# Air-powered arm with shear and breaker

**Who needs it and why**
- Our mine's innovation workshop wants to show that one person can clear hanging cord, hose and wire, and break loose material off roof and wall, from a console and not from underneath.
- We need a floor-standing, air-driven arm that carries a shear and a chipping breaker. It is a light demonstrator.
- Volume: one unit a year.

**What it must do**
- Cut soft steel wire up to 2 mm, and cord and hose. Carry 1 kg in the shear at full reach.
- Bring either tool to work between 0.5 m and 2.0 m above the floor. About 1 m up, it must reach 1.4 m out from the centre of its stand.
- Swing at least 160°. Move a tool straight in and out by at least 175 mm.
- Change from one tool to the other in 5 s, from the console.

**Limits**
- Mass at most 60 kg. The stand fits in a 1.1 m circle.
- It stands free on level concrete for cutting. It may be fixed to the floor for breaking and hard pulling.
- No electrical parts on the arm.
- A cut hose or a pressed stop button must not drop it. With the air off, a raised arm can be let down by hand.
- Short demonstrations in dust and damp; the operator steers by eye.

**What it connects to**
- Shop air at 0.6 MPa, from a separate console with hand valves and a stop button.
- One connection point on the stand: 6 mm hose for the motions, 8 mm for the breaker, port threads to ISO 228.

**Cost and making**
- Middle cost: sound standard components, no special tooling.
- We have a general machine and fabrication shop. Local firms offer casting, forging, moulding, printing, sheet work, gear cutting, heat treatment, grinding and coating.

The designer's answer:

**A long arm on a light stand**

The hard case is not strength but tipping: boom level, tool fully out, 1 kg in the jaws. My link masses are estimates: 5.6 kg of tools and their beam at 1.14 m, 4.5 kg of slide near 1.0 m, 3.7 kg of boom near 0.33 m and the payload at 1.66 m. That makes 9.81 × 13.8 = 135 N m about the stand's centre.

A Ø560 disc alone tips over its rubber rim at 278 mm. With 55 kg on the floor it resists 150 N m, which is too close. So four feet swing out on pivots to stop pins and are clamped. Their corner pads move the tipping edge to 346 mm and the resistance to 186 N m, a factor of 1.38. For breaking and hard pulling, four countersunk holes in the disc take 10 mm concrete screws.

This also limits the air. An extra 39 N at the jaws lifts the stand. A 40 mm lift cylinder has a 291 mm lever with the boom level. At 0.6 MPa it would stall only at 51 N; at 0.5 MPa it gives 183 N m and stalls at 29 N. A sealed regulator therefore feeds it 0.5 MPa. Lowering gets 0.2 MPa and leaning forward 0.3 MPa, because the weight helps both.

**From half a metre to two metres**

A carriage on a mast would need 1.5 m of stroke and a mast over 2 m high, all of it weight up high. I take a column with a shoulder at 880 mm. The lift cylinder swings the boom from 23.5° down to 27° up, which takes the jaw tips only to 1.80 m. So the column also leans back 26.8° about a pivot at 241 mm, and the tips reach 2.28 m. It never leans forward of upright, since that would tip the stand. The 63 mm lean cylinder hangs inside the column and pulls 1,750 N on a lever of at least 101 mm: 177 N m against 135.

For the straight stroke, an elbow would need two joints steered together by eye. A tube sliding in the boom needs one lever. Eight acetal pads in two rings, 265 mm apart, carry it, with 333 mm of overlap left when it is out. Pad friction of about 100 N and up to 90 N of weight on a steep boom stand against 321 N from a 32 mm cylinder at 0.4 MPa.

The tubes are stock sections with thin walls: column 90 × 2, boom 80 × 1.5, both mild steel, and slide 70 × 1.2 in stainless. The boom's section modulus is 12,100 mm³, so 135 N m puts 11 MPa in it. Doubling the slide's wall would add 2.4 kg at 0.82 m, or 19 N m, for no useful strength.

**Two tools, one front**

With both tools side by side and facing forward, the one that stands further out keeps the other off a flat wall; at the distances I mount them, the jaws would lead by 144 mm. So they lie back to back on a beam that turns half round. A rack on a 40 mm cylinder drives a 27-tooth pinion of module 1.5. At a pitch radius of 20.25 mm it gives 13.9 N m one way and 15.3 the other. I estimate the need at 7.7 N m, still to be tested. Two 6004 bearings carry the shaft. At each end a sprung 12 mm bolt enters the beam 72 mm from the axis, so 60 N m about the turret is 830 N on the bolt, which keeps most of it off the teeth. Air to the turret draws the bolt first.

In the shear, a 40 mm cylinder pulls a pin through a slanted slot in each jaw's tail with 686 N. The slots gain leverage as the jaws shut. On a 2 mm wire 20 mm from the pivot each jaw gets 38 N m, or 1,900 N before friction and an estimated 1,600 N after. The wire needs 1,250 N. The jaws are hardened 42CrMo4 with ground edges. The breaker is a bought chipping hammer on two cradles.

**Turning and holding**

The slew bearings see most when the anchored arm pulls at full force: 414 N at 0.94 m above them, plus the weight, is about 525 N m. Two 30208 tapered rollers with pressure centres 68 mm apart take 7.7 kN each, far below their static rating of more than 60 kN. A bought twin-rack actuator gives 23 N m, and a floor 3° out of level asks 7. At 20°/s the arm carries about 1 J into the actuator's absorbers. A spring-applied brake holds 60 N m.

Ten pilot check valves sit on the ports of the five large cylinders, so a vented or cut hose leaves each axis where it is. A push-button valve on the lift cylinder opens a choked line to a hand bleed on the drum, which lets the boom down. Release buttons on the lean cylinder's valves let a tilted column come upright.

Fourteen hoses meet the console's at one milled aluminium block with G1/8 threads. Three go into the drum and eleven climb the arm. They loop beside the drum for slewing. Seven go on in a bow round the shoulder, and five of those hang in coils where the slide and the turret move.

**Making one, and taking it apart**

For a single unit nothing may need a die or a mould. Plates are laser-cut, tubes sawn and milled, pins and bosses turned, and aluminium blocks milled. Welding pulls holes out of line, so the bores for bushes and axles are reamed after it. Slots and tabs place the main lugs.

I build upward: stand and actuator, spindle in its housing, drum with the lean drive, column, boom with its filled slide, lift cylinder, then the tool beam. The lean and the shoulder each turn on a headed axle held by a small plate and two screws. A hatch in the drum reaches throttles and hoses, and the jaws pull off for grinding once their bolt is out.

**Check against the brief**

- Cutting 2 mm soft wire: met on paper, to be tested. It will not cut steel strand. Cord and hose aren't shown: the mine must name its thickest, for a trial.
- Breaking loose material: not shown. The hammer's blow has to be tried on the mine's own rock, with the floor screws in.
- 1 kg at full reach: met by lift and lean, though drawing in or leaning back with it needs the floor screws.
- Height: met. Fully out, the jaws cover 0.36 to 2.28 m and the chisel 0.42 to 2.16 m. Neither reaches the floor.
- Reach: met, 1.69 m for the jaws and 1.55 m for the chisel with the boom level, 1.05 m up. At 2.0 m up it shrinks to about 1.17 m and 0.9 m.
- Swing 180° and straight stroke 200 mm: met.
- Tool change: 4 s at 45°/s plus the lock; to be tested once throttled.
- Mass: my overall estimate is 47 kg, while the links add up to about 54. Both meet 60 kg.
- Standing free: met at rest at 54 kg; the jolt of a sudden stop is to be tested. The slide is strong enough to tip the stand, and so is the lean cylinder once the column tilts, so pulling needs the floor screws. Without them (186 − 135) / 1.05 = 49 N of level pull is enough with the boom level, and about (186 − 135 × cos 27°) / 1.8 = 37 N with it fully raised, so the console keeps both from drawing back unless the jaws are held open or the screws are in. A spring-return 3/2 valve in each of the two hoses vents it, until air from the jaws' opening hose, or from a key valve turned only with the screws in, joins it to its lever. A free-standing arm then can't draw in or lean back with a load in its jaws. Pushing out against a wall can still tip it backward: 321 N × 1.05 m = 337 N m before friction, against 186 + 135 = 321, or less with the column tilted. The 0.4 MPa feed must come down for free standing; by how much is still to be worked out. The lift can tip the stand too while the jaws hold an uncut line, but it must still raise a load, so a plate at its lever says to open the jaws on such a line first. Whether a warning is enough there is a question for the mine, still open. At 47 kg the factor falls to 1.2 and the lift could raise the stand before it stalls. I weigh the arm before it stands free, and four equal steel plates first make up whatever it lacks to 54 kg. They are screwed on the feet, since the bleed valve's tail passes 9 mm above the disc; at 120 × 190 × 10 mm they add 7.2 kg. They come off before a foot is folded. The model has neither these plates nor their tapped holes in the feet, since both wait for the weighing.
- Stand circle: met, about 0.94 m with the feet out.
- No electrics, one connection point, hand lowering: met. Holding with a cut hose or a pressed stop button: to be tested for creep.
- Dust and damp: to be tested, since the slide runs in the boom without a seal.
- Cost: not costed; bought units and shop hours have to be priced before release.

Weak spots: the column is an open section at the lean cylinder's window, where I estimate 151 MPa at the edges when the slew brake grips. The steel yields at 235 MPa, but fatigue from repeated stops has yet to be calculated. Leaned back, a full pull of the slide can push trapped air past the lean cylinder's 1 MPa, so hard pulls are made upright, against the piston's stop. In case someone forgets, a relief valve at the rod end of that cylinder opens at 0.8 MPa; the column then gives way forward under such a pull. Holding the loaded arm takes 135 / 0.101 = 1,340 N, or 0.46 MPa, and the supply gives 0.6, so the valve stays shut then. Leaning forward puts 0.3 MPa, or 935 N, on the piston's other face: (1,340 + 935) / 2,916 = 0.78 MPa at the rod end. That is only just below 0.8, so whether the valve stays shut there is to be tested; if it opens, the leaning regulator must be set below 0.3 MPa.

design.py (build123d, millimetres) builds the pieces and their assembly, and ends with product, the parts list, where each made piece names the folder of its shop programs. Its other words: bodies: what moves as one, the first standing still; joins: how the copies of a body hold; joints: a tree, each at 0 in the pose drawn; after: joints that move first; holds_by: the pair that keeps a setting, or hand, or load; flexible: thin and springy; stops: copies that meet at the end of a range; loops: pins that close a linkage; couples: gears, screws, belts and cables; cables: drawn only; order: each copy with the way it comes from, and how far; show: about six seconds of the product at work; along: threaded on before the wire is fixed; yearly: how many are made in a year; spec: the ratings, loads, sizes and flows of such a product; drives: what moves each axis; tools: tool points with their payload; tolerances: datums, sizes and fits that matter, by piece. Part 1 of 4:

FILE: design.py
"""Air-powered demonstration arm with a shear and a breaker on a turret.

The arm's pieces have X forward along their link, Y across it and Z up; turned pieces stand on Z.
"""

import math
from typing import NamedTuple

from build123d import *


# Fits and standard threads
RUN = 0.05  # play of a running fit, off the shaft
PRESS = 0.05  # interference of a bush or a bearing cup; a bush's bore closes by about as much
DOWEL_PRESS = 0.03  # a dowel's tight hole under its size
K6, N7 = 0.01, 0.02  # a bearing's seat on a shaft over its size, and in a housing under it
H6 = 0.02  # a keyed shaft under its hub
SLIP = 0.2  # play of a tab or a welded boss in its hole
WELD_PLAY = 0.6  # side play between welded lugs or raw tube walls
PITCH = {4: 0.7, 5: 0.8, 6: 1, 8: 1.25, 10: 1.5}
CLEAR = {4: 4.5, 5: 5.5, 6: 6.6, 8: 9, 10: 11}
PORT_D, PORT_PITCH, PORT_DEPTH = 9.73, 0.907, 6  # G1/8 to ISO 228
KEY, KEY_SEAT, KEY_TOP, KEY_GRIP, KEYED_D = 6, 3.5, 12.8, 0.03, 20  # DIN 6885 key in a 20 shaft, seat P9
HOSE_D, HAMMER_HOSE_D, PILOT_HOSE_D, SOCKET_DEPTH = 6, 8, 4, 8

# Base
DISC_D, PLATE = 560, 6
SOLE_RING, SOLE_T = (444, 556), 2  # rubber under the disc's rim
DISC_TOP = SOLE_T + PLATE
FOOT_L, FOOT_W, FOOT_HEEL = 255, 122, 38
FOOT_CIRCLE, FOOT_CLOCK = 236, 19
FOOT_HEADINGS = (9, 164, 114, 277)  # each foot is swung on its pivot; for work it is swung straight out, against its stop
FOOT_PIVOT_D, FOOT_PIVOT_SINK, WASHER_D, WASHER_T = 16, 22, 20, 2
STOP_PIN_D, STOP_PIN_L, STOP_R, STOP_ARC, STOP_DEPTH = 5, 8, 26, 90, 3  # a pin of the disc in a groove under the foot
PAD_D, PAD_X, PAD_Y = 22, 205, 49  # right in a foot's outer corners, for the widest stance
LOBED_PAD_D, PAD_LOBES, PAD_LOBE_CIRCLE, PAD_LOBE_R = 42, 8, 18, 6.5
PANEL_CIRCLE, PANEL_CLOCK = 230, 66  # hose connector behind the drum
BLOCK_T, BLOCK_W, BLOCK_H, BLOCK_EAR, BLOCK_EAR_H, BLOCK_SCREWS = 16, 112, 34, 15, 20, 128
CONNECTOR_PITCH, CONNECTOR_COLUMNS, CONNECTOR_LOW = 16, 7, 9
FITTING_D, FITTING_L = {HOSE_D: 12.5, HAMMER_HOSE_D: 14}, 14
# Four countersunk 10 mm concrete screws lie flush under the feet, which come off to set them
FLOOR_BOLT_CIRCLE, FLOOR_BOLT_CLOCK, FLOOR_BOLT_HOLE, FLOOR_BOLT_SINK = 240, 9, 14, 22
DISC_BORE = 100  # under the slew actuator

# Slew, inside the drum
ROTARY_L, ROTARY_W, ROTARY_H, ROTARY_COLLAR, ROTARY_THREAD = 220, 100, 54, 26, 20
ROTARY_Z = DISC_TOP + 2  # the actuator hangs on the spindle, clear of the disc; rubber buffers on the posts take its torque
ROTARY_PORTS = ((100, -19), (84, 10))  # both behind the hatch
POST_D, POST_H, POST_SPIGOT, POSTS = 22, 70, 16, (116, 132)
BUFFER_D, BUFFER_H, BUFFER_GRIP = 33, 30, 0.5
BRIDGE, BRIDGE_T, BRIDGE_TONGUE = (140, 156), 8, (48, 110)
BRIDGE_Z = DISC_TOP + POST_H
HOUSING_Z = BRIDGE_Z + BRIDGE_T
HOUSING_D, HOUSING_H, HOUSING_FLANGE_D, HOUSING_FLANGE, HOUSING_SPIGOT, HOUSING_CIRCLE = 94, 74, 126, 10, 88, 55
TAPER_BORE, TAPER_D, TAPER_T, TAPER_CONE, TAPER_CUP = 40, 80, 19.75, 18, 16  # ISO 355, 30208
TAPER_LOW, TAPER_HIGH = 77, 153  # the cones' back faces
SEAL_BORE, SEAL_H = 50, 7
LOCKNUT_D, LOCKNUT_H = 58, 11  # KMK 8, M40 x 1.5; a hook spanner reaches it under the bridge
SPINDLE_Z, SPINDLE_FLANGE_D, SPINDLE_FLANGE, SPINDLE_CIRCLE, SPINDLE_GRIP, SPINDLE_BORE = 66, 86, 11, 33, 22, 28
SLEW_KEY_L, DOWEL_D, END_WASHER = 18, 6, (8.4, 23, 4)  # the washer to DIN 6340
BRAKE_D, BRAKE_T, BRAKE_ARC = 160, 3, 220  # a sector, which leaves room for the lean cylinder's anchor
CALIPER_X, CALIPER_D, CALIPER_SCREWS, CALIPER_THREAD = 82, 62, (90, 28), 15

# Drum
DRUM_D, DRUM_WALL, DRUM_LOW, DRUM_TOP = 280, 2, 20, 189
LID_T, LID_SKIN = 10, 3  # full thickness under the lugs, the ribs and the spindle's flange
LID_Z, SKIN_Z = DRUM_TOP - LID_T, DRUM_TOP - LID_SKIN
CORE_X, CORE_W, CORE_TAIL_W, CORE_R, LID_SINK = 62, 124, 84, 14, 17.92  # the countersinks to ISO 10642
LID_GROMMET_AT, LID_GROMMET_HOLE = (-84, 76), 12  # the bleed hose's own way in, behind the column
LID_SLOT, LID_SLOT_AT = (55, 48), -107.5
BLEED_CLOCK, BLEED_Z, BLEED_HOLE = -114, 92, 12.5
HATCH_CLOCK, HATCH_ARC, HATCH_Z, HATCH_T = 20, 77, (44, 166), 1  # on the far side
DOOR_ARC, DOOR_Z, HATCH_SCREW_ARC = 66, (54, 156), 71.5
LEAN_Z = 241
LUG_BASE, LUG_R, LUG_TAB = 104, 20, 30
ANCHOR_X, ANCHOR_Z = -117, 170  # the lean cylinder's lower pin
RIB_X, RIB_R, RIB_KNEE, RIB_NOSE = (-44, -137.2), 17, -72, 14  # the ribs run from the spindle's flange to the wall
RIB_EAR = 7  # stands in the lid's slot, which locates the rib, and takes the pin's pull

# Column
COLUMN, COLUMN_WALL, COLUMN_R = 90, 2, 3
COLUMN_LOW, COLUMN_TOP, SHOULDER_Z, LEAN_PIN_Z = 217, 920, 880, 780
NOTCH_Z, NOTCH_R = 800, 25  # its floor, with round corners, lies under the boom
SPARE_HOLE = (12, 855)
WINDOW_W, WINDOW_Z, WINDOW_BLENDS = 72, (600, 735), (400, 200)  # in the back wall, where it is widest
WINDOW_LOW, WINDOW_HIGH, WINDOW_R = (26, 478), (34, 802), 10  # width and height of its ends: it tapers, to lead the slew's torque round it
AXLE_D, AXLE_HEAD, AXLE_PLAY, SLEEVE_D = 16, 20, 1, 22
BOSS_D, BUSH_D, BUSH_L, BUSH_FLANGE_D, BUSH_FLANGE = 28, 20, 20, 26, 2.5
KEEPER, KEEPER_T, KEEPER_EDGE, KEEPER_SCREWS = (36, 14), 3, 5, 22  # on the far side, after DIN 15058
KEEPER_SLOT, KEEPER_THREAD = KEEPER_T + 2 * WELD_PLAY, 5
KEEPER_PAD, KEEPER_PAD_RISE = (42, 40), 4  # welded on the column's far wall, for the threads of the shoulder's keeper
FORK_GAP = COLUMN + 2 * BUSH_FLANGE + AXLE_PLAY
FOOT_AXLE_L, SHOULDER_AXLE_L = FORK_GAP + 2 * PLATE, COLUMN + PLATE

# Cylinder lugs and pins
LUG_T, LUG_GAP, LUG_HEIGHT, LUG_FOOT, LUG_NOSE, CYLINDER_LUG_TAB = 4, 21, 22, 56, 13, 16
LUG_PAD, LUG_PAD_T = (76, 74), 3
COLUMN_PAD_Z, COLUMN_PAD_W = (284, 396), 82
PIN_D, LEAN_PIN_D, SMALL_PIN_D = 12, 14, 8
CLIPS = {12: (9, 1.1), 14: (12, 1.3), 8: (6, 0.7)}  # DIN 6799: groove and thickness for each pin
LIFT_LOW_Z, LIFT_HIGH_X = 364, 294
EYE_L, EYE_W, EYE_H, EYE_THREAD, BIG_NUT, SMALL_NUT = 40, 20, 24, 20, 7, 5

# Hose clamps on the far side of column, boom and beam
CLAMP_BOSS_D, CLAMP_BOSS_H, CLAMP_W, CLAMP_T, CLAMP_TAB = 12, 10, 12, 1.6, 8
HANGER_X, HANGER_Z, HANGER_W, HANGER_T = 460, (-150, -30), 14, 3
LID_CLAMP_R, LID_CLAMP_CLOCKS, LID_CLAMP_W, LID_CLAMP_H = 127, (5, -25), 14, 5  # for the bleed hose, under the drum's lid
BLEED_CLAMP_Z = 300  # and on the column

# Valves on the cylinders' ports
THROTTLE_OUT, VALVE_OUT, PILOT_OUT, REGULATOR_OUT = (34, 0, 17), (22, 0, 11), (19, 4.2, 22), (20, 0, 14)  # mouths of their push-in sockets
SMALL_PORT, SMALL_PORT_DEPTH, BLEED_OUT, SHUT_OFF_L = 5, 5, 14, 26  # M5 ports; the lowering valve's tap and the shut-off in it
TEE_L, TEE_BRANCH, SHUTTLE_OUT, SHUTTLE_SOCKETS = 26, (10, 17), 16, (8, 17)
NIPPLE_L, NIPPLE_HOLE = 32, 16  # nipples bring the ports of hidden cylinders out through the floors

# Boom and slide
DROOP = 23.5
BOOM_W, BOOM_WALL, BOOM_R, BOOM_L = 80, 1.5, 2.5, 685
BOOM_START, EAR_R = 35, 30
BULKHEAD_X, BULKHEAD_T, BULKHEAD_SCREWS, BULKHEAD_FREE = 84, 12, 48, 7
SLIDE_W, SLIDE_WALL, SLIDE_R = 70, 1.2, 2
SLIDE_START, SLIDE_END = 152, 1080
SLIDE_PADS, SLIDE_PAD_D, SLIDE_PAD_T, SLIDE_PAD_SPIGOT = (185, 450), 62, 2.8, 12  # they reach out to the stiff corners
SHIM_T = 0.5  # none to three under each pad, to leave 0.2 a side in the boom's measured bore
OIL_HOLE_X, OIL_HOLE_D = 951, 4
DRIVE_Z = 10  # line of the cylinders inside the slide
CROSS_PIN_X = 696
CROSS_X, CROSS_H, CROSS_SLOT_X = (663, 707), 24, 684
CROSS_W = SLIDE_W - 2 * SLIDE_WALL - 1
PUSH_ROD_D, TIE_ROD_D, ROD_STUD = 16, 20, 15

# Turret
TURRET_X = 938
MODULE, TEETH, BACKLASH, PINION_H = 1.5, 27, 0.1, 18
PITCH_R = MODULE * TEETH / 2
TURN_Y, RACK_H, RACK_L, RACK_BACK, RACK_HEEL = -11, 16, 115, -29.5, (9, -2)  # the heel takes the piston rod
RACK_SETTING = 2  # free thread behind the rod's lock nut, so that the rack can be set either way
RACK_TRAVEL = math.pi * PITCH_R
MARK_D, MARK_DEPTH, SIGHT_HOLE, SIGHT_Y = 1.5, 1, 36, -10  # timing marks, seen through the floor
GUIDE_L, GUIDE_W, GUIDE_LOW, GUIDE_ROOF, GUIDE_LIP = 74, 66, -3, 20, -23
GUIDE_DOWELS, GUIDE_DOWEL_D, GUIDE_DOWEL_L, PINION_BORE, BALL_LIP = 61, 4, 10, 45, 37
TURRET_FLANGE, TURRET_FLANGE_T, TURRET_BOSS_D, TURRET_H = (82, 68), 8, 56, 47
TURRET_SPIGOT, TURRET_SPIGOT_H, TURRET_SCREWS = 48, 4, (62, 54)
BALL_BORE, BALL_D, BALL_W, BALL_INNER, BALL_OUTER = 20, 42, 12, 27, 27.6  # 6004
BALL_LOW, BALL_GAP = 40, 14
BALL_HIGH = BALL_LOW + BALL_W + BALL_GAP
CIRCLIP_GROOVE, CIRCLIP_T = 44.5, 1.75  # DIN 472, 42
SHAFT_SHOULDER, SHAFT_TOP, SHAFT_THREAD, TURRET_KEY_L, TURRET_KEY_Z = 26, 165, 16, 28, 114
SHAFT_HOLLOW = (16, 32)  # diameter and depth, up from under the pinion
HUB_D, HUB_FLANGE_D, HUB_FLANGE = 32, 42, 3
NUT_D, NUT_H, NUT_FLATS, NUT_COLLAR = 32, 10, 30, 4
NUT_SLEEVE_D, NUT_SLEEVE = 22, 10  # the nut's thread runs on into the hub

# Turret lock: a sprung bolt rises from the slide into one of two sockets in the beam's floor
LOCK_X, LOCK_Y = 70, 18  # from the turret's axis
BOLT_D, BOLT_TAPER, BOLT_ENGAGED, BOLT_LOW, BOLT_THREAD, BOLT_THREAD_L = 12, (1, 2.5), 8, -13, 6, 11
LOCK_SLEEVE_D, LOCK_FLANGE_D, LOCK_FLANGE = 20, 24, 2
SOCKET_D, SOCKET_H, SOCKET_BORE = 18, 12, 12.1
LOCK_BORE, LOCK_STROKE, LOCK_ROD, LOCK_NOSE, LOCK_BODY, LOCK_PORT_Z, LOCK_SPRING = 16, 10, 8, (16, 12), (20, 40), -7, (12, 20)  # the spring's N, out and in
STOP_RING_D = 18  # on the turret cylinder's rod

# Tool beam and shear
BEAM, BEAM_WALL, BEAM_R = 60, 1.2, 2
BEAM_L, BEAM_Z = 570, 85
BEAM_TOP = BEAM_Z + BEAM
BEAM_VENT, BEAM_VENT_D = (985, 139), 4
SHEAR, SHEAR_WALL, SHEAR_R = 50, 1, 2
SHEAR_X, SHEAR_Z = (975, 1300), BEAM_TOP + SHEAR / 2
SHEAR_PIN_X, VALVE_HOLE, SHEAR_HOSE_X, SHEAR_HOSE_HOLE = 1124, 20, 1075, 24
STRAPS, STRAP_W, STRAP_T = (1029, 1179), 12, 0.8
JAW_X = 1380  # the jaws' pivot; the head's and jaws' sizes count from it
HEAD_H, HEAD_NECK, HEAD_SHOULDER, HEAD_WIDEST, HEAD_NOSE = 50, 54, (-60, 33), (-8, 50), 13
HEAD_SPIGOT_L, HEAD_BOSS_D, HEAD_SCREW_X, HEAD_SCREWS = 18, 37, -89, 32
GREASE_SLOT, GREASE_SLOT_X = (18, 9), -37
NOSE_PITCH = 1.5  # of the cylinders' threaded noses
HEAD_POCKETS, HEAD_POCKET_H, HEAD_POCKET_R = ((-59.5, 48), (-53, 66), (-18, 82)), 20.3, 8.5  # floor and width
JAW_PIVOT_D, JAW_OPEN, JAW_T, JAW_TIP_T, JAW_HUB = 10, 26, 20, 6, 11  # the hubs lie within the head's nose, which stops the work on the edges
JAW_L, JAW_ROOT, JAW_WAIST, JAW_TIP = 110, (18, 27), (90, 11), 3.5
JAW_NOTCH, JAW_NOTCH_DEPTH, JAW_THROAT_R = (73, 95), 5, 4.5
JAW_BEVEL, JAW_PASS, JAW_RELIEF, JAW_RELIEF_R = 45, 0.7, 4, 1  # one bevel from throat to notch; shut, each edge has passed the middle, into the other jaw's relief
TAIL_T, TAIL_ROOT, TAIL_TIP, TAIL_STEP, JAW_STEP_R = 6, 13, 8, -8, 0.5
DRIVE_PIN_D, DRIVE_PIN_OPEN, JAW_STROKE, OVERTRAVEL = 8, -21, 32, 3  # the tips meet before the piston or a slot ends
PLUNGER_D, PLUNGER_NOSE, PLUNGER_SLOT = 22, 7, 32.5
THRUST_D, THRUST_PROUD, WAVE_GAP = 16, 1, 0.7  # the pivot's nut presses the blades together through a wave washer and a sleeve

# Breaker
HAMMER_X, HAMMER_Z, HAMMER_ROLL = 665, 170, -10
HAMMER_D, HAMMER_L, HAMMER_VALVE_L, CHISEL_D, CHISEL_L, CHISEL_STROKE = 34, 130, 45, 12, 135, 6
COUPLER_L, STEM_L, STEM_RISE = 65, 60, 12
CLAMPS, UBOLT_D, UBOLT_LEG, UBOLT_THREAD = (686, 777), 4, 35, 27
UBOLT_Y = (HAMMER_D + UBOLT_D) / 2
CRADLE, CRADLE_H, NUT_ACCESS = (12, 50), 11, 13


class Air(NamedTuple):
    """A round air cylinder: reach is from its rear pin to its body, eye is (hole, width, radius), thread is (d, pitch), stud its length.

    Without an eye it has a square rear block with both ports in it.
    """

    bore: float
    stroke: float
    barrel: float
    cap: float
    cap_l: float
    body: float
    reach: float
    eye: tuple
    nose: tuple
    rod: float
    neck: float
    thread: tuple
    stud: float

    @property
    def front(self):
        return self.reach + self.body

    @property
    def shoulder(self):
        return self.front + self.nose[1] + self.neck

    @property
    def ports(self):
        rear = self.reach + self.cap_l / 2
        return (rear, self.front - self.cap_l / 2) if self.eye else (rear - 30, rear)

    @property
    def port_z(self):
        return self.cap / 2 - 1 if self.eye else REAR_BLOCK / 2

    @property
    def socket(self):
        """Depth of the thread that takes the rod behind its lock nut."""
        return self.stud - self.thread[0] / 2 + 2

    @property
    def push(self):
        return PRESSURE * math.pi / 4 * self.bore**2

    @property
    def pull(self):
        return PRESSURE * math.pi / 4 * (self.bore**2 - self.rod**2)


PRESSURE, FEED_PRESSURE = 0.6, 0.4  # MPa; the lower one feeds the slide out
LIFT_PRESSURE, LOWERING_PRESSURE, LEAN_PRESSURE = 0.5, 0.2, 0.3  # for raising the boom, and for lowering it and leaning forward, with the weight
RELIEF_PRESSURE = 0.8  # lets off the air trapped at the lean cylinder's rod end
LIFT_SEAM = 235  # a ring round the lift cylinder's barrel, from its rear pin
REAR_BLOCK = 50
LIFT = Air(40, 250, 42, 44, 18, 300, 19, (PIN_D, EYE_W, 14), (28, 14), 16, 5, (14, 1.5), 24)
LEAN = Air(63, 55, 67, 69, 22, 121, 26, (LEAN_PIN_D, 30, 16), (38, 18), 16, 8, (14, 1.5), 24)
EXTEND = Air(32, 200, 34, 37, 18, 262, 33, (), (22, 22), 12, 6, (10, 1.25), 22)
TURN = Air(40, 64, 42, 44, 18, 118, 12, (SMALL_PIN_D, 16, 10), (22, 5), 12, 3, (10, 1.25), 16)  # short pattern
GRIP = Air(40, 35, 42, 44, 20, 102, 14, (SMALL_PIN_D, 16, 10), (30, 18), 12, 6, (10, 1.25), 18)  # short pattern

# Places
BASE = (Align.CENTER, Align.CENTER, Align.MIN)
TO_X, TO_Y = Rot(0, 90, 0), Rot(-90, 0, 0)
FROM_X, FROM_Y, DOWN = Rot(0, -90, 0), Rot(90, 0, 0), Rot(180, 0, 0)
ARM = Rot(0, 0, -90)
BOOM = Pos(0, 0, SHOULDER_Z) * ARM * Rot(0, DROOP, 0)
TURRET = BOOM * Pos(TURRET_X, 0, 0)
HEAD = BOOM * Pos(JAW_X, 0, SHEAR_Z)
HAMMER = BOOM * Pos(HAMMER_X, 0, HAMMER_Z)
PANEL = Rot(0, 0, PANEL_CLOCK) * Pos(PANEL_CIRCLE, 0, DISC_TOP)
BLEED = Rot(0, 0, BLEED_CLOCK) * Pos(DRUM_D / 2, 0, BLEED_Z)
CALIPER = ARM * Pos(0, 0, HOUSING_Z)
LIFT_LOW_PAD = ARM * Pos(COLUMN / 2, 0, LIFT_LOW_Z) * TO_X
LIFT_HIGH_PAD = BOOM * Pos(LIFT_HIGH_X, 0, -BOOM_W / 2) * DOWN


def spot(place, x=0, y=0, z=0):
    return (place * Pos(x, y, z)).position


def way(place, x, y, z):
    return (spot(place, x, y, z) - place.position).normalized()


def strut(start, end, ports):
    """The place of a cylinder between two pins, with its ports toward the front (1) or the back (-1)."""
    along = (end - start).normalized()
    side = along.cross(Vector(1, 0, 0))
    return Plane(start, x_dir=along, z_dir=side * ports * -math.copysign(1, side.Y)).location


LIFT_LOW, LIFT_HIGH = spot(LIFT_LOW_PAD, z=LUG_HEIGHT), spot(LIFT_HIGH_PAD, z=LUG_HEIGHT)
LEAN_HIGH, LEAN_LOW = spot(ARM, z=LEAN_PIN_Z), spot(ARM, ANCHOR_X, 0, ANCHOR_Z)
LIFT_AT, LIFT_SPAN = strut(LIFT_LOW, LIFT_HIGH, 1), (LIFT_HIGH - LIFT_LOW).length
LEAN_AT, LEAN_SPAN = strut(LEAN_HIGH, LEAN_LOW, -1), (LEAN_LOW - LEAN_HIGH).length
EXTEND_X = BULKHEAD_X + BULKHEAD_T
EXTEND_AT = BOOM * Pos(EXTEND_X, 0, DRIVE_Z) * DOWN
TURN_AT = BOOM * Pos(CROSS_PIN_X, TURN_Y, DRIVE_Z) * DOWN
TURN_NUT_X = TURN.shoulder + TURN.stroke + RACK_SETTING
RACK_X = CROSS_PIN_X + TURN_NUT_X + SMALL_NUT  # with the shear forward the piston is out
STOP_RING_L = TURN.neck + TURN.stroke + RACK_SETTING - RACK_TRAVEL  # faced to end the way in at a half turn; the rod's thread in the rack sets the way out
LOCK = TURRET * Pos(LOCK_X, LOCK_Y, 0)
LOCK_SEAT = -SLIDE_W / 2 - LOCK_FLANGE
GRIP_AT = BOOM * Pos(SHEAR_PIN_X, 0, SHEAR_Z)
TIE_ROD_X = LEAN.shoulder + LEAN.stroke + BIG_NUT
TIE_ROD_L = math.floor(LEAN_SPAN - EYE_L - BIG_NUT - TIE_ROD_X)
PUSH_ROD_X = EXTEND_X + EXTEND.shoulder + SMALL_NUT
PUSH_ROD_L = CROSS_X[0] - PUSH_ROD_X
HEAD_REAR, HEAD_SEAT = SHEAR_PIN_X + GRIP.front - JAW_X, SHEAR_X[1] - JAW_X
HEAD_SPIGOT = SHEAR - 2 * SHEAR_WALL - 2 * SLIP
PLUNGER_X = SHEAR_PIN_X + GRIP.shoulder + GRIP.stroke + SMALL_NUT
PLUNGER_PIN = JAW_X + DRIVE_PIN_OPEN - PLUNGER_X
DRIVE_PIN_SHUT = DRIVE_PIN_OPEN - JAW_STROKE
LUG_Y = (LUG_GAP + LUG_T) / 2
COLUMN_LUG_Y = (FORK_GAP + PLATE) / 2


def polar(radius, angle):
    return radius * math.cos(math.radians(angle)), radius * math.sin(math.radians(angle))


def circle_of(radius, count, start=0):
    return [polar(radius, start + 360 * k / count) for k in range(count)]


def corners(length, width):
    return [(sx * length / 2, sy * width / 2) for sx, sy in ((1, 1), (-1, 1), (-1, -1), (1, -1))]


def tangent(point, radius, side):
    """Where a line from point touches a circle about the origin."""
    return polar(radius, math.degrees(math.atan2(point[1], point[0]) + side * math.acos(radius / math.hypot(*point))))


FOOT_CLOCKS = [FOOT_CLOCK + 90 * k for k in range(4)]
FOOT_SCREWS = [polar(FOOT_CIRCLE, clock) for clock in FOOT_CLOCKS]
FOOT_SWINGS = [clock - heading for clock, heading in zip(FOOT_CLOCKS, FOOT_HEADINGS)]  # from where each foot stands to straight out
FEET = [Pos(x, y, DISC_TOP) * Rot(0, 0, heading) for (x, y), heading in zip(FOOT_SCREWS, FOOT_HEADINGS)]
STOP_PINS = [tuple(Vector(pivot) + Vector(polar(STOP_R, clock + 180 - math.copysign(STOP_ARC / 2, out))))[:2]
             for pivot, clock, out in zip(FOOT_SCREWS, FOOT_CLOCKS, FOOT_SWINGS)]
PAD_SEATS = [place * Pos(PAD_X, side * PAD_Y, -DISC_TOP) for place in FEET for side in (1, -1)]
FLOOR_BOLTS = circle_of(FLOOR_BOLT_CIRCLE, 4, FLOOR_BOLT_CLOCK)
BLOCK_HOLES = [tuple(spot(PANEL, 0, side * BLOCK_SCREWS / 2))[:2] for side in (1, -1)]
HOUSING_SCREWS = circle_of(HOUSING_CIRCLE, 4, 45)
CALIPER_HOLES = [(CALIPER_SCREWS[0], side * CALIPER_SCREWS[1] / 2) for side in (1, -1)]
LID_SCREWS, LID_DOWELS = circle_of(SPINDLE_CIRCLE, 6), circle_of(SPINDLE_CIRCLE, 2, 30)
BRAKE_SCREWS = circle_of(SPINDLE_CIRCLE, 2, 90) + circle_of(SPINDLE_CIRCLE, 2, 150)
HATCH_SCREWS = [(side * HATCH_SCREW_ARC / 2, z) for z in DOOR_Z for side in (1, -1)]
KEEPER_HOLES = [(side * KEEPER_SCREWS / 2, KEEPER_EDGE + KEEPER[1] / 2) for side in (1, -1)]  # from an axle's middle
# As (y, z). Upper row: lift, lean and extension in pairs, and the hammer. Lower row: the slew's brake, and slew, turret and jaws in pairs.
CONNECTOR_PORTS = [((k - CONNECTOR_COLUMNS // 2) * CONNECTOR_PITCH, CONNECTOR_LOW + row * CONNECTOR_PITCH) for row in (1, 0) for k in range(CONNECTOR_COLUMNS)]
REGULATED, HAMMER_WAY, DRUM_WAYS = (0, 1, 2), 6, (8, 9, 7)
ARM_WAYS = (0, 1, 2, 3, 4, 5, 10, 11, 12, 13, HAMMER_WAY)
LOCK_SOCKETS = [(side * LOCK_X, side * LOCK_Y) for side in (1, -1)]


def chamfered(points):
    """A closed outline; a third number at a corner is its chamfer."""
    out = []
    for before, point, after in zip(points[-1:] + points[:-1], points, points[1:] + points[:1]):
        if len(point) == 2:
            out.append(point)
            continue
        for other in (before, after):
            share = point[2] / math.dist(point[:2], other[:2])
            out.append(tuple(a + (b - a) * share for a, b in zip(point[:2], other)))
    return out


def section(points, plane=Plane.XZ):
    """Half the section of a round piece: (radius, z), or (x, radius) on Plane.XY."""
    with BuildSketch(plane) as half:
        with BuildLine():
            Polyline(chamfered(points), close=True)
        make_face()
    return half.sketch


def turned(profile):
    with BuildPart() as piece:
        revolve(section(profile), Axis.Z)
    return piece.part


def plate(outline, thickness):
    with BuildPart() as piece:
        extrude(outline, thickness, dir=(0, 0, 1))
    return piece.part


def tube(width, height, wall, radius, plane):
    with BuildSketch(plane) as walls:
        RectangleRounded(width, height, radius)
        RectangleRounded(width - 2 * wall, height - 2 * wall, radius - wall, mode=Mode.SUBTRACT)
    return walls.sketch


def drill(at, along, d, depth):
    with Locations(Plane(at, z_dir=along)):
        Cylinder(d / 2, depth, align=BASE, mode=Mode.SUBTRACT)


def tap(at, along, d, depth):
    """A blind thread with its core hole three pitches deeper."""
    drill(at, along, d, depth)
    drill(at, along, d - PITCH[d], depth + 3 * PITCH[d])


def holes(places, d):
    with Locations(*places):
        Circle(d / 2, mode=Mode.SUBTRACT)


def ring_profile(bore, d, length, edge=0.3):
    return [(bore / 2, 0, edge), (d / 2, 0, edge), (d / 2, length, edge), (bore / 2, length, edge)]


# Base
def disc_outline():
    with BuildSketch() as outline:
        Circle(DISC_D / 2)
        holes(corners(*POSTS), POST_SPIGOT + SLIP)
        holes([(0, 0)], DISC_BORE)
    return outline.sketch


def make_base_disc():
    with BuildPart() as disc:
        extrude(disc_outline(), PLATE)
        with Locations(*BLOCK_HOLES):
            Hole(5 / 2)
        with Locations(*STOP_PINS):
            Hole((STOP_PIN_D - DOWEL_PRESS) / 2)
        with Locations(*[Pos(x, y) * DOWN for x, y in FOOT_SCREWS]):
            CounterSinkHole(FOOT_PIVOT_D / 2, FOOT_PIVOT_SINK / 2, counter_sink_angle=90)
        with Locations(*[(x, y, PLATE) for x, y in FLOOR_BOLTS]):
            CounterSinkHole(FLOOR_BOLT_HOLE / 2, FLOOR_BOLT_SINK / 2, counter_sink_angle=90)
    return disc.part


def sole_outline():
    with BuildSketch() as outline:
        Circle(SOLE_RING[1] / 2)
        holes([(0, 0)], SOLE_RING[0])
        holes(FLOOR_BOLTS, FLOOR_BOLT_HOLE)
    return outline.sketch


def make_sole():
    return plate(sole_outline(), SOLE_T)


FOOT_PIVOT_TOP = 2 * PLATE - 0.5


def foot_pivot_profile():
    """Its cone takes the screw's pull; it ends under the foot's top, so that the washer clamps the foot."""
    r, sink = (FOOT_PIVOT_D - SLIP) / 2, FOOT_PIVOT_SINK / 2
    return [(5, 0.5), (sink - 1, 0.5), (sink - 1, 1), (r, sink - r), (r, FOOT_PIVOT_TOP, 0.5), (5, FOOT_PIVOT_TOP)]


def make_foot_pivot():
    return turned(foot_pivot_profile())


def foot_outline():
    with BuildSketch() as outline:
        with Locations((FOOT_L / 2 - FOOT_HEEL, 0)):
            RectangleRounded(FOOT_L, FOOT_W, 2)
        holes([(0, 0)], FOOT_PIVOT_D + SLIP)
    return outline.sketch


def stop_groove():
    with BuildLine() as middle:
        CenterArc((0, 0), STOP_R, 180 - STOP_ARC / 2, STOP_ARC)
    with BuildSketch() as groove:
        SlotArc(middle.edge(), STOP_PIN_D + SLIP)
    return groove.sketch


def make_foot():
    with BuildPart() as foot:
        extrude(foot_outline(), PLATE)
        extrude(stop_groove(), STOP_DEPTH, dir=(0, 0, 1), mode=Mode.SUBTRACT)
    return foot.part


def foot_pad_outline():
    with BuildSketch() as outline:
        Circle(PAD_D / 2)
    return outline.sketch


def lobed_pad_outline():
    with BuildSketch() as outline:
        Circle(LOBED_PAD_D / 2)
        with PolarLocations(PAD_LOBE_CIRCLE, PAD_LOBES):
            Circle(PAD_LOBE_R)
    return outline.sketch


def make_foot_pad():
    return plate(foot_pad_outline(), DISC_TOP)


def make_lobed_pad():
    return plate(lobed_pad_outline(), DISC_TOP)


def connector_outline():
    """As (y, z): the wall for two rows of ports, and an ear for a screw at each end."""
    with BuildSketch() as outline:
        Rectangle(BLOCK_W, BLOCK_H, align=(Align.CENTER, Align.MIN))
        fillet(vertices().group_by(Axis.Y)[-1], 3)
        Rectangle(BLOCK_W + 2 * BLOCK_EAR, BLOCK_EAR_H, align=(Align.CENTER, Align.MIN))
        fillet([vertices().sort_by_distance((side * BLOCK_W / 2, BLOCK_EAR_H))[0] for side in (1, -1)], 3.5)
    return outline.sketch


def make_hose_connector():
    """Fourteen ways, tapped G1/8 right through: the console's fittings go into the outer face, the arm's into the inner."""
    with BuildPart() as block:
        extrude(connector_outline(), BLOCK_T / 2, both=True)
        with Locations(*CONNECTOR_PORTS):
            Hole(PORT_D / 2)
        for side in (1, -1):
            drill((side * BLOCK_SCREWS / 2, 0, 0), (0, 1, 0), CLEAR[5], BLOCK_EAR_H)
    return block.part


def post_profile():
    return [(0, 1 - PLATE), (POST_SPIGOT / 2, 1 - PLATE, 0.5), (POST_SPIGOT / 2, 0), (POST_D / 2, 0), (POST_D / 2, POST_H, 0.5), (0, POST_H)]


POST_THREAD = 16


def make_post():
    with BuildPart() as post:
        revolve(section(post_profile()), Axis.Z)
        tap((0, 0, POST_H), (0, 0, -1), 8, POST_THREAD)
    return post.part


def bridge_outline():
    with BuildSketch() as outline:
        RectangleRounded(*BRIDGE, 12)
        RectangleRounded(*BRIDGE_TONGUE, 6, align=(Align.CENTER, Align.MAX))
        holes([(0, 0)], HOUSING_SPIGOT + 0.3)
        holes(corners(*POSTS), CLEAR[8])
        holes([spot(ARM, x, y) for x, y in CALIPER_HOLES], CLEAR[8])
    return outline.sketch


def make_bridge_plate():
    with BuildPart() as bridge:
        extrude(bridge_outline(), BRIDGE_T)
        with Locations(*HOUSING_SCREWS):
            Hole(8 / 2)
    return bridge.part


def housing_profile():
    seat, land, foot = (TAPER_D - PRESS) / 2, TAPER_D / 2 - 5, 2 - BRIDGE_T
    low, high = TAPER_LOW + TAPER_T - HOUSING_Z, TAPER_HIGH - TAPER_T - HOUSING_Z
    return [(seat, foot, 1), (HOUSING_SPIGOT / 2, foot, 1), (HOUSING_SPIGOT / 2, 0), (HOUSING_FLANGE_D / 2, 0, 0.5),
            (HOUSING_FLANGE_D / 2, HOUSING_FLANGE, 0.5), (HOUSING_D / 2, HOUSING_FLANGE), (HOUSING_D / 2, HOUSING_H, 1),
            (seat, HOUSING_H, 1), (seat, high), (land, high), (land, low), (seat, low)]


def make_bearing_housing():
    with BuildPart() as housing:
        revolve(section(housing_profile()), Axis.Z)
        for x, y in HOUSING_SCREWS:
            drill((x, y, 0), (0, 0, 1), CLEAR[8], HOUSING_FLANGE)
    return housing.part


SPINDLE_L, SPINDLE_THREAD_L = LID_Z - SPINDLE_Z, TAPER_LOW - SPINDLE_Z - 1
SPINDLE_RELIEF = (TAPER_BORE - 2.4, 3)  # diameter and width behind the thread
SPINDLE_SEAT = (SPINDLE_THREAD_L + SPINDLE_RELIEF[1], TAPER_HIGH - SPINDLE_Z)


def spindle_profile(grinding_stock=0):
    seat, land = (TAPER_BORE + K6) / 2 + grinding_stock, SEAL_BORE / 2 + grinding_stock
    relief, thread, (start, shoulder), flange = SPINDLE_RELIEF[0] / 2, SPINDLE_THREAD_L, SPINDLE_SEAT, SPINDLE_L - SPINDLE_FLANGE
    return [(KEYED_D / 2, 0, 1), (TAPER_BORE / 2, 0, 1.2), (TAPER_BORE / 2, thread), (relief, thread), (relief, start), (seat, start),
            (seat, shoulder), (land, shoulder, 1), (land, flange), (SPINDLE_FLANGE_D / 2, flange, 0.5), (SPINDLE_FLANGE_D / 2, SPINDLE_L, 0.5),
            (SPINDLE_BORE / 2, SPINDLE_L), (SPINDLE_BORE / 2, SPINDLE_GRIP), (KEYED_D / 2, SPINDLE_GRIP)]


def keyway(length):
    Box(KEY_TOP, KEY, length, align=(Align.MIN, Align.CENTER, Align.MIN), mode=Mode.SUBTRACT)


def make_spindle():
    with BuildPart() as spindle:
        revolve(section(spindle_profile()), Axis.Z)
        keyway(SPINDLE_GRIP)
        for places, d in ((LID_SCREWS, 8), (BRAKE_SCREWS, 6), (LID_DOWELS, DOWEL_D - DOWEL_PRESS)):
            for x, y in places:
                drill((x, y, SPINDLE_L), (0, 0, -1), d, SPINDLE_FLANGE)
    return spindle.part


def sector(radius, arc):
    """A slice of a circle, even about the X axis."""
    ends = polar(radius, -arc / 2), polar(radius, arc / 2)
    with BuildSketch() as outline:
        with BuildLine():
            ThreePointArc(ends[0], (radius, 0), ends[1])
            Polyline(ends[1], (0, 0), ends[0])
        make_face()
    return outline.sketch


def brake_outline():
    with BuildSketch() as outline:
        add(sector(BRAKE_D / 2, BRAKE_ARC))
        Circle(SPINDLE_FLANGE_D / 2)
        holes([(0, 0)], SEAL_BORE + 2 * SLIP)
        holes(BRAKE_SCREWS, CLEAR[6])
    return outline.sketch


BRAKE_Z = LID_Z - SPINDLE_FLANGE - BRAKE_T


def make_brake_disc():
    return plate(brake_outline(), BRAKE_T)


# Drum
def lid_outline():
    with BuildSketch() as outline:
        Circle(DRUM_D / 2)
        holes(LID_SCREWS, CLEAR[8])
    return outline.sketch


def lid_core():
    """What stays at full thickness: it carries the arm's moment from lugs and ribs to the spindle, and its tail centres the wall."""
    half, tail = CORE_W / 2, CORE_TAIL_W / 2
    with BuildSketch() as core:
        Polygon((CORE_X, -half), (CORE_X, half), (-CORE_X, half), (-DRUM_D / 2, tail), (-DRUM_D / 2, -tail), (-CORE_X, -half), align=None)
        fillet(vertices().group_by(Axis.X)[-1], CORE_R)
        Circle(DRUM_D / 2 - DRUM_WALL - SLIP, mode=Mode.INTERSECT)
    return core.sketch


def lid_slot():
    with BuildSketch() as slot:
        with Locations((LID_SLOT_AT, 0)):
            RectangleRounded(*LID_SLOT, 5)
    return slot.sketch


def tab_slot(side):
    with BuildSketch() as slot:
        with Locations((0, side * COLUMN_LUG_Y)):
            SlotCenterToCenter(LUG_TAB, PLATE + SLIP)
    return slot.sketch


def make_drum_lid():
    with BuildPart() as lid:
        extrude(Plane.XY.offset(LID_T - LID_SKIN) * lid_outline(), LID_SKIN)
        extrude(lid_core(), LID_T - LID_SKIN, dir=(0, 0, 1))
        for slot in (lid_slot(), tab_slot(1), tab_slot(-1)):
            extrude(slot, LID_T, dir=(0, 0, 1), mode=Mode.SUBTRACT)
        with Locations(*[(x, y, LID_T) for x, y in LID_SCREWS]):
            CounterSinkHole(CLEAR[8] / 2, LID_SINK / 2, counter_sink_angle=90)
        with Locations(LID_GROMMET_AT):
            Hole(LID_GROMMET_HOLE / 2)
        with Locations(*LID_DOWELS):
            Hole(DOWEL_D / 2)
    return lid.part


DOOR_CLOCK = HATCH_CLOCK - BLEED_CLOCK


def make_drum_wall():
    with BuildPart() as wall:
        with BuildSketch():
            Circle(DRUM_D / 2)
            Circle(DRUM_D / 2 - DRUM_WALL, mode=Mode.SUBTRACT)
        extrude(amount=SKIN_Z - DRUM_LOW)
        drill((0, 0, BLEED_Z - DRUM_LOW), (1, 0, 0), BLEED_HOLE, DRUM_D)
        door = Pos(0, 0, DOOR_Z[0] - DRUM_LOW) * Rot(0, 0, DOOR_CLOCK) * sector(DRUM_D, DOOR_ARC)
        extrude(door, DOOR_Z[1] - DOOR_Z[0], dir=(0, 0, 1), mode=Mode.SUBTRACT)
        for angle, z in HATCH_SCREWS:
            drill((0, 0, z - DRUM_LOW), polar(1, DOOR_CLOCK + angle), 4, DRUM_D)
    return wall.part


def make_hatch():
    with BuildPart() as hatch:
        with BuildSketch():
            add(sector(DRUM_D / 2 + HATCH_T, HATCH_ARC))
            Circle(DRUM_D / 2, mode=Mode.SUBTRACT)
        extrude(amount=HATCH_Z[1] - HATCH_Z[0], dir=(0, 0, 1))
        for angle, z in HATCH_SCREWS:
            drill((0, 0, z - HATCH_Z[0]), polar(1, angle), CLEAR[4], DRUM_D)
    return hatch.part


def lug_outline(base, height, radius, tab, tab_depth):
    """A lug with its pin at the origin, and a tab under its foot."""
    left, right = (-base / 2, -height), (base / 2, -height)
    with BuildSketch() as outline:
        with BuildLine():
            Polyline(tangent(left, radius, -1), left, right, tangent(right, radius, 1))
            ThreePointArc(tangent(right, radius, 1), (0, radius), tangent(left, radius, -1))
        make_face()
        with Locations((0, -height - tab_depth / 2)):
            Rectangle(tab, tab_depth)
    return outline.sketch


def column_lug_outline():
    return lug_outline(LUG_BASE, LEAN_Z - DRUM_TOP, LUG_R, LUG_TAB, LID_T - 2)


def pin_plate(outline, thickness, d, threads=()):
    with BuildPart() as lug:
        extrude(outline, thickness, dir=(0, 0, 1))
        Hole(d / 2)
        for x, y in threads:
            drill((x, -y, 0), (0, 0, 1), KEEPER_THREAD, thickness)
    return lug.part


def make_column_lug():
    return pin_plate(column_lug_outline(), PLATE, AXLE_D)


def make_keeper_lug():
    return pin_plate(column_lug_outline(), PLATE, AXLE_D, KEEPER_HOLES)


def cylinder_lug_outline():
    return lug_outline(LUG_FOOT, LUG_HEIGHT - LUG_PAD_T, LUG_NOSE, CYLINDER_LUG_TAB, LUG_PAD_T - 0.5)


def rib_outline():
    top, inner, outer = LID_Z - ANCHOR_Z, RIB_X[0] - ANCHOR_X, RIB_X[1] - ANCHOR_X
    with BuildSketch() as outline:
        with BuildLine():
            Polyline((outer, top), (outer, -RIB_R), (RIB_KNEE - ANCHOR_X, -RIB_R), (inner, top - RIB_NOSE), (inner, top), close=True)
        make_face()
        fillet(outline.vertices().group_by(Axis.Y)[0], 6)
        with Locations((LID_SLOT_AT - ANCHOR_X, top + RIB_EAR / 2)):
            Rectangle(LID_SLOT[0] - SLIP, RIB_EAR)
        chamfer(outline.vertices().group_by(Axis.Y)[-1], 1)
    return outline.sketch


def make_cylinder_lug():
    return pin_plate(cylinder_lug_outline(), LUG_T, PIN_D)


def make_anchor_rib():
    return pin_plate(rib_outline(), LUG_T, PIN_D + SLIP)


def pad_outline(length, width, middle=0):
    """A doubler with slots for two cylinder lugs at the origin."""
    with BuildSketch() as outline:
        with Locations((middle, 0)):
            RectangleRounded(length, width, 3)
        with GridLocations(0, 2 * LUG_Y, 1, 2):
            Rectangle(CYLINDER_LUG_TAB + SLIP, LUG_T + SLIP, mode=Mode.SUBTRACT)
    return outline.sketch


def lug_pad_outline():
    return pad_outline(*LUG_PAD)


def column_pad_outline():
    low, high = COLUMN_PAD_Z
    return pad_outline(high - low, COLUMN_PAD_W, LIFT_LOW_Z - (low + high) / 2)


def make_lug_pad():
    return plate(lug_pad_outline(), LUG_PAD_T)


def make_column_pad():
    return plate(column_pad_outline(), LUG_PAD_T)


# Column
def column_window():
    """The way of the lean cylinder and its tie rod through the back wall, as (y, z)."""
    widths = [WINDOW_LOW, *[(WINDOW_W, z) for z in WINDOW_Z], WINDOW_HIGH]
    with BuildSketch() as window:
        Polygon(*[(width / 2, z) for width, z in widths], *[(-width / 2, z) for width, z in widths[::-1]], align=None)
        for z, blend in zip(WINDOW_Z, WINDOW_BLENDS):
            fillet(vertices().filter_by_position(Axis.Y, z, z), blend)
        ends = vertices().group_by(Axis.Y)
        fillet(ends[0] + ends[-1], WINDOW_R)
    return window.sketch


def column_notch():
    """The boom's way through the front wall, as (y, z)."""
    with BuildSketch() as notch:
        with Locations((0, COLUMN_TOP)):
            RectangleRounded(COLUMN - 2 * COLUMN_WALL, 2 * (COLUMN_TOP - NOTCH_Z), NOTCH_R)
    return notch.sketch


COLUMN_HOLES = ((0, LEAN_Z, BOSS_D + SLIP), (0, LEAN_PIN_Z, SLEEVE_D + SLIP), (0, SHOULDER_Z, AXLE_D), (*SPARE_HOLE, 5))


def make_column():
    with BuildPart() as column:
        extrude(tube(COLUMN, COLUMN, COLUMN_WALL, COLUMN_R, Plane.XY.offset(COLUMN_LOW)), COLUMN_TOP - COLUMN_LOW)
        extrude(Plane.YZ * column_notch(), COLUMN, dir=(1, 0, 0), mode=Mode.SUBTRACT)
        extrude(Plane.YZ * column_window(), COLUMN, dir=(-1, 0, 0), mode=Mode.SUBTRACT)
        for x, z, d in COLUMN_HOLES:
            drill((x, -COLUMN / 2, z), (0, 1, 0), d, COLUMN)
        for x, over in KEEPER_HOLES:  # room for the screws' tips
            drill((x, 0, SHOULDER_Z + over), (0, 1, 0), CLEAR[KEEPER_THREAD], COLUMN)
    return column.part


def keeper_pad_outline():
    with BuildSketch() as outline:
        with Locations((0, -KEEPER_PAD_RISE)):
            RectangleRounded(*KEEPER_PAD, 3)
    return outline.sketch


def make_keeper_pad():
    return pin_plate(keeper_pad_outline(), PLATE, AXLE_D, KEEPER_HOLES)


def boss_profile(length):
    return ring_profile(BUSH_D, BOSS_D, length, 0.5)


def make_foot_boss():
    return turned(boss_profile(COLUMN))


def make_shoulder_boss():
    return turned(boss_profile(BOOM_W))


def bush_profile():
    seat = (BUSH_D + PRESS) / 2
    return [(AXLE_D / 2, 0, 0.5), (BUSH_FLANGE_D / 2, 0), (BUSH_FLANGE_D / 2, BUSH_FLANGE), (seat, BUSH_FLANGE), (seat, BUSH_L, 0.5), (AXLE_D / 2, BUSH_L, 0.5)]


def make_bush():
    return turned(bush_profile())


def axle_profile(grip):
    r, end = (AXLE_D - PRESS - RUN) / 2, grip + KEEPER_T + 6
    return [(0, -4), (AXLE_HEAD / 2, -4, 1.5), (AXLE_HEAD / 2, 0), (r, 0), (r, end, 1), (0, end)]


def axle(grip):
    """A headed through pin; the keeper in its slot stops it from turning and from working out."""
    with BuildPart() as piece:
        revolve(section(axle_profile(grip)), Axis.Z)
        with Locations((0, KEEPER_EDGE - SLIP / 2, grip + KEEPER_T / 2)):
            Box(AXLE_D, AXLE_D, KEEPER_SLOT, align=(Align.CENTER, Align.MIN, Align.CENTER), mode=Mode.SUBTRACT)
    return piece.part


def make_foot_axle():
    return axle(FOOT_AXLE_L)


def make_shoulder_axle():
    return axle(SHOULDER_AXLE_L)


def keeper_outline():
    with BuildSketch() as outline:
        with Locations((0, KEEPER_EDGE + KEEPER[1] / 2)):
            RectangleRounded(*KEEPER, 2)
        holes(KEEPER_HOLES, CLEAR[KEEPER_THREAD])
    return outline.sketch


def make_keeper():
    return plate(keeper_outline(), KEEPER_T)


SLEEVE_L = (COLUMN - LEAN.eye[1]) / 2 - WELD_PLAY

def sleeve_profile():
    return ring_profile(LEAN_PIN_D, SLEEVE_D, SLEEVE_L, 0.5)


def make_pin_sleeve():
    return turned(sleeve_profile())


class Pin(NamedTuple):
    """A headed pin with an E-clip behind the width that it passes through."""

    d: float
    grip: float
    head: float

    @property
    def clip_at(self):
        return self.grip + WELD_PLAY

    def profile(self):
        r, (groove, clip) = (self.d - RUN) / 2, CLIPS[self.d]
        behind = self.clip_at + clip + 0.05
        return [(0, -4), (self.head / 2, -4, 1.5), (self.head / 2, 0), (r, 0), (r, self.clip_at), (groove / 2, self.clip_at),
                (groove / 2, behind), (r, behind), (r, behind + 3, 0.8), (0, behind + 3)]


LUG_PIN, LEAN_PIN = Pin(PIN_D, LUG_GAP + 2 * LUG_T, 17), Pin(LEAN_PIN_D, COLUMN, 18)
SHEAR_PIN, CROSS_PIN = Pin(SMALL_PIN_D, SHEAR, 13), Pin(SMALL_PIN_D, SLIDE_W, 13)


def make_lug_pin():
    return turned(LUG_PIN.profile())


def make_lean_pin():
    return turned(LEAN_PIN.profile())


def make_shear_pin():
    return turned(SHEAR_PIN.profile())


def make_cross_pin():
    return turned(CROSS_PIN.profile())


def clamp_boss_profile():
    return [(5 / 2, 0), (CLAMP_BOSS_D / 2, 0, 0.5), (CLAMP_BOSS_D / 2, CLAMP_BOSS_H, 0.5), (5 / 2, CLAMP_BOSS_H)]


def make_clamp_boss():
    return turned(clamp_boss_profile())


def hanger_outline():
    with BuildSketch() as outline:
        with Locations((HANGER_W / 2, 0)):
            RectangleRounded(HANGER_Z[1] - HANGER_Z[0] + HANGER_W / 2, HANGER_W, 3, align=(Align.MAX, Align.CENTER))
    return outline.sketch


def make_hose_hanger():
    return pin_plate(hanger_outline(), HANGER_T, 5)


def rod_profile(d, length, thread, stud):
    """A rod with a threaded stud and its relief at the far end."""
    major, pitch = thread
    relief = major / 2 - 0.8 * pitch
    return [(0, 0), (d / 2, 0, 0.5), (d / 2, length, 0.5), (relief, length), (relief, length + 3), (major / 2, length + 3),
            (major / 2, length + stud, 0.8 * pitch), (0, length + stud)]


def socket(air):
    """The thread that takes a piston rod."""
    d, pitch = air.thread
    drill((0, 0, 0), (0, 0, 1), d, air.socket)
    drill((0, 0, 0), (0, 0, 1), d - pitch, air.socket + 3 * pitch)


def tie_rod_profile():
    return rod_profile(TIE_ROD_D, TIE_ROD_L, LEAN.thread, BIG_NUT + ROD_STUD)


def push_rod_profile():
    return rod_profile(PUSH_ROD_D, PUSH_ROD_L, (10, PITCH[10]), ROD_STUD)


def make_tie_rod():
    with BuildPart() as rod:
        revolve(section(tie_rod_profile()), Axis.Z)
        socket(LEAN)
    return rod.part


def make_push_rod():
    with BuildPart() as rod:
        revolve(section(push_rod_profile()), Axis.Z)
        socket(EXTEND)
    return rod.part


# Boom and slide
EAR_ROOT = (BOOM_START, BOOM_W / 2)
EAR_TOUCH = tangent(EAR_ROOT, EAR_R, 1)
BULKHEAD_MID = BULKHEAD_X + BULKHEAD_T / 2
BOOM_BORE = BOOM_W - 2 * BOOM_WALL
BOOM_NIPPLES = [(EXTEND_X + x, 0) for x in EXTEND.ports]  # in the floors
SLIDE_NIPPLES = [(CROSS_PIN_X + x, TURN_Y) for x in TURN.ports]
GUIDE_PINS = [(side * GUIDE_DOWELS / 2, 0) for side in (1, -1)]


def boom_side():
    """The boom from the side: its walls run on round the shoulder as ears."""
    (x, z), (tx, tz) = EAR_ROOT, EAR_TOUCH
    with BuildSketch() as side:
        with BuildLine():
            Polyline((tx, tz), (x, z), (BOOM_L, z), (BOOM_L, -z), (x, -z), (tx, -tz))
            ThreePointArc((tx, -tz), (-EAR_R, 0), (tx, tz))
        make_face()
    return side.sketch


def make_boom():
    with BuildPart() as boom:
        extrude(tube(BOOM_W, BOOM_W, BOOM_WALL, BOOM_R, Plane.YZ.offset(-EAR_R - 1)), BOOM_L + EAR_R + 1)
        extrude(Plane.XZ * boom_side(), BOOM_W, both=True, mode=Mode.INTERSECT)
        drill((0, -BOOM_W / 2, 0), (0, 1, 0), BOSS_D + SLIP, BOOM_W)
        for offset in (BULKHEAD_SCREWS / 2, -BULKHEAD_SCREWS / 2):
            drill((BULKHEAD_MID, offset, 0), (0, 0, -1), CLEAR[5], BOOM_W)
            drill((BULKHEAD_MID, 0, offset), (0, 1, 0), CLEAR[5], BOOM_W)
        for x, y in BOOM_NIPPLES:
            drill((x, y, 0), (0, 0, -1), NIPPLE_HOLE, BOOM_W)
    return boom.part


BULKHEAD_THREAD = 10


def bulkhead_outline():
    """As (y, z) of the boom: it lies against the floor and the far wall, and is well clear of the other two."""
    with BuildSketch() as outline:
        with Locations((BULKHEAD_FREE / 2, -BULKHEAD_FREE / 2)):
            RectangleRounded(BOOM_BORE - BULKHEAD_FREE, BOOM_BORE - BULKHEAD_FREE, 4)
    return outline.sketch


def make_bulkhead():
    with BuildPart() as bulkhead:
        extrude(bulkhead_outline(), BULKHEAD_T)
        with Locations((0, DRIVE_Z)):
            Hole((EXTEND.nose[0] + 1) / 2)
        for offset in (BULKHEAD_SCREWS / 2, -BULKHEAD_SCREWS / 2):
            tap((offset, -BOOM_BORE / 2, BULKHEAD_T / 2), (0, 1, 0), 5, BULKHEAD_THREAD)
            tap((BOOM_BORE / 2, offset, BULKHEAD_T / 2), (-1, 0, 0), 5, BULKHEAD_THREAD)
    return bulkhead.part


SLIDE_FACES = [(Vector(0, side * SLIDE_W / 2, 0), turn) for side, turn in ((1, TO_Y), (-1, FROM_Y))]
SLIDE_FACES += [(Vector(0, 0, side * SLIDE_W / 2), turn) for side, turn in ((1, Rot()), (-1, DOWN))]


def make_slide_tube():
    with BuildPart() as slide:
        extrude(tube(SLIDE_W, SLIDE_W, SLIDE_WALL, SLIDE_R, Plane.YZ.offset(SLIDE_START)), SLIDE_END - SLIDE_START)
        for x in SLIDE_PADS:
            for face, _ in SLIDE_FACES:
                drill((x, 0, 0), face, SLIDE_PAD_SPIGOT, SLIDE_W)
        drill((CROSS_PIN_X, -SLIDE_W / 2, DRIVE_Z), (0, 1, 0), SMALL_PIN_D, SLIDE_W)
        for x, y in SLIDE_NIPPLES:
            drill((x, y, 0), (0, 0, -1), NIPPLE_HOLE, SLIDE_W)
        drill((OIL_HOLE_X, 0, DRIVE_Z), (0, -1, 0), OIL_HOLE_D, SLIDE_W)
        drill((TURRET_X, SIGHT_Y, 0), (0, 0, -1), SIGHT_HOLE, SLIDE_W)
        drill((TURRET_X, 0, 0), (0, 0, 1), TURRET_SPIGOT + SLIP, SLIDE_W)
        drill((TURRET_X + LOCK_X, LOCK_Y, -SLIDE_W / 2), (0, 0, 1), LOCK_SLEEVE_D + SLIP, SLIDE_W)
        for places, d in ((corners(*TURRET_SCREWS), CLEAR[5]), (GUIDE_PINS, GUIDE_DOWEL_D)):
            for x, y in places:
                drill((TURRET_X + x, y, 0), (0, 0, 1), d, SLIDE_W)
    return slide.part


def slide_pad_profile():
    spigot = (SLIDE_PAD_SPIGOT + 0.1) / 2
    return [(0, -3.5), (spigot, -3.5, 0.5), (spigot, 0), (SLIDE_PAD_D / 2, 0), (SLIDE_PAD_D / 2, SLIDE_PAD_T, 0.5), (0, SLIDE_PAD_T)]


def make_slide_pad():
    return turned(slide_pad_profile())


def shim_outline():
    with BuildSketch() as outline:
        Circle(SLIDE_PAD_D / 2)
        holes([(0, 0)], SLIDE_PAD_SPIGOT + 0.5)
    return outline.sketch


def make_pad_shim():
    return plate(shim_outline(), SHIM_T)


CROSS_THREAD, CROSS_SLOT_W = 17, TURN.eye[1] + WELD_PLAY


def make_cross_head():
    with BuildPart() as cross:
        with BuildSketch():
            with Locations((sum(CROSS_X) / 2, 0)):
                Rectangle(CROSS_X[1] - CROSS_X[0], CROSS_W)
        extrude(amount=CROSS_H / 2, both=True)
        with Locations((CROSS_SLOT_X, TURN_Y)):
            Box(CROSS_X[1] - CROSS_SLOT_X, CROSS_SLOT_W, CROSS_H, align=(Align.MIN, Align.CENTER, Align.CENTER), mode=Mode.SUBTRACT)
        drill((CROSS_PIN_X, -CROSS_W / 2, 0), (0, 1, 0), TURN.eye[0], CROSS_W)
        tap((CROSS_X[0], 0, 0), (1, 0, 0), 10, CROSS_THREAD)
    return cross.part


# Turret
GUIDE_TOP, GUIDE_SEAT, GUIDE_THREAD = SLIDE_W / 2 - SLIDE_WALL, SLIDE_W / 2 - TURRET_SPIGOT_H - 0.5, 9


def guide_outline():
    with BuildSketch() as outline:
        RectangleRounded(GUIDE_L, GUIDE_W, 3)
    return outline.sketch


GROOVE_H, GROOVE_FLOOR = RACK_H + 2 * RUN, RACK_BACK - RUN


def make_rack_guide():
    """A plate under the slide's roof, with a grooved leg that backs the rack and keeps it from turning."""
    rest = (Align.CENTER, Align.MIN, Align.CENTER)
    with BuildPart() as guide:
        extrude(Plane.XY.offset(GUIDE_LOW) * guide_outline(), GUIDE_TOP - GUIDE_LOW)
        with Locations((0, GUIDE_LIP, (GUIDE_LOW + GUIDE_ROOF) / 2)):
            Box(GUIDE_L, GUIDE_W, GUIDE_ROOF - GUIDE_LOW, align=rest, mode=Mode.SUBTRACT)
        with Locations((0, GROOVE_FLOOR, DRIVE_Z)):
            Box(GUIDE_L, GUIDE_W, GROOVE_H, align=rest, mode=Mode.SUBTRACT)
        Hole(PINION_BORE / 2)
        drill((0, 0, GUIDE_SEAT), (0, 0, 1), TURRET_SPIGOT, GUIDE_TOP)
        drill((OIL_HOLE_X - TURRET_X, RACK_BACK, DRIVE_Z), (0, -1, 0), OIL_HOLE_D, GUIDE_W)
        for x, y in corners(*TURRET_SCREWS):
            tap((x, y, GUIDE_TOP), (0, 0, -1), 5, GUIDE_THREAD)
        for x, y in GUIDE_PINS:
            drill((x, y, GUIDE_ROOF), (0, 0, 1), GUIDE_DOWEL_D - DOWEL_PRESS, GUIDE_TOP)
    return guide.part


TOOTH = math.pi * MODULE
RACK_MESH = TURRET_X - RACK_X  # the marked tooth, which stands in the pinion's marked gap
RACK_GAPS = [RACK_MESH + (k + 0.5) * TOOTH for k in range(-3, 17)]
RACK_MARK, PINION_MARK = (RACK_MESH, -PITCH_R - 1), (2.5 * MODULE - PITCH_R, 0)


def rack_outline():
    (heel, top), tips = RACK_HEEL, MODULE - PITCH_R
    with BuildSketch() as outline:
        Polygon(*chamfered([(0, RACK_BACK, 0.5), (RACK_L, RACK_BACK, 1), (RACK_L, tips), (heel, tips), (heel, top, 1), (0, top, 1)]), align=None)
        fillet(outline.vertices().sort_by_distance((heel, tips))[0], 4.5)
    return outline.sketch
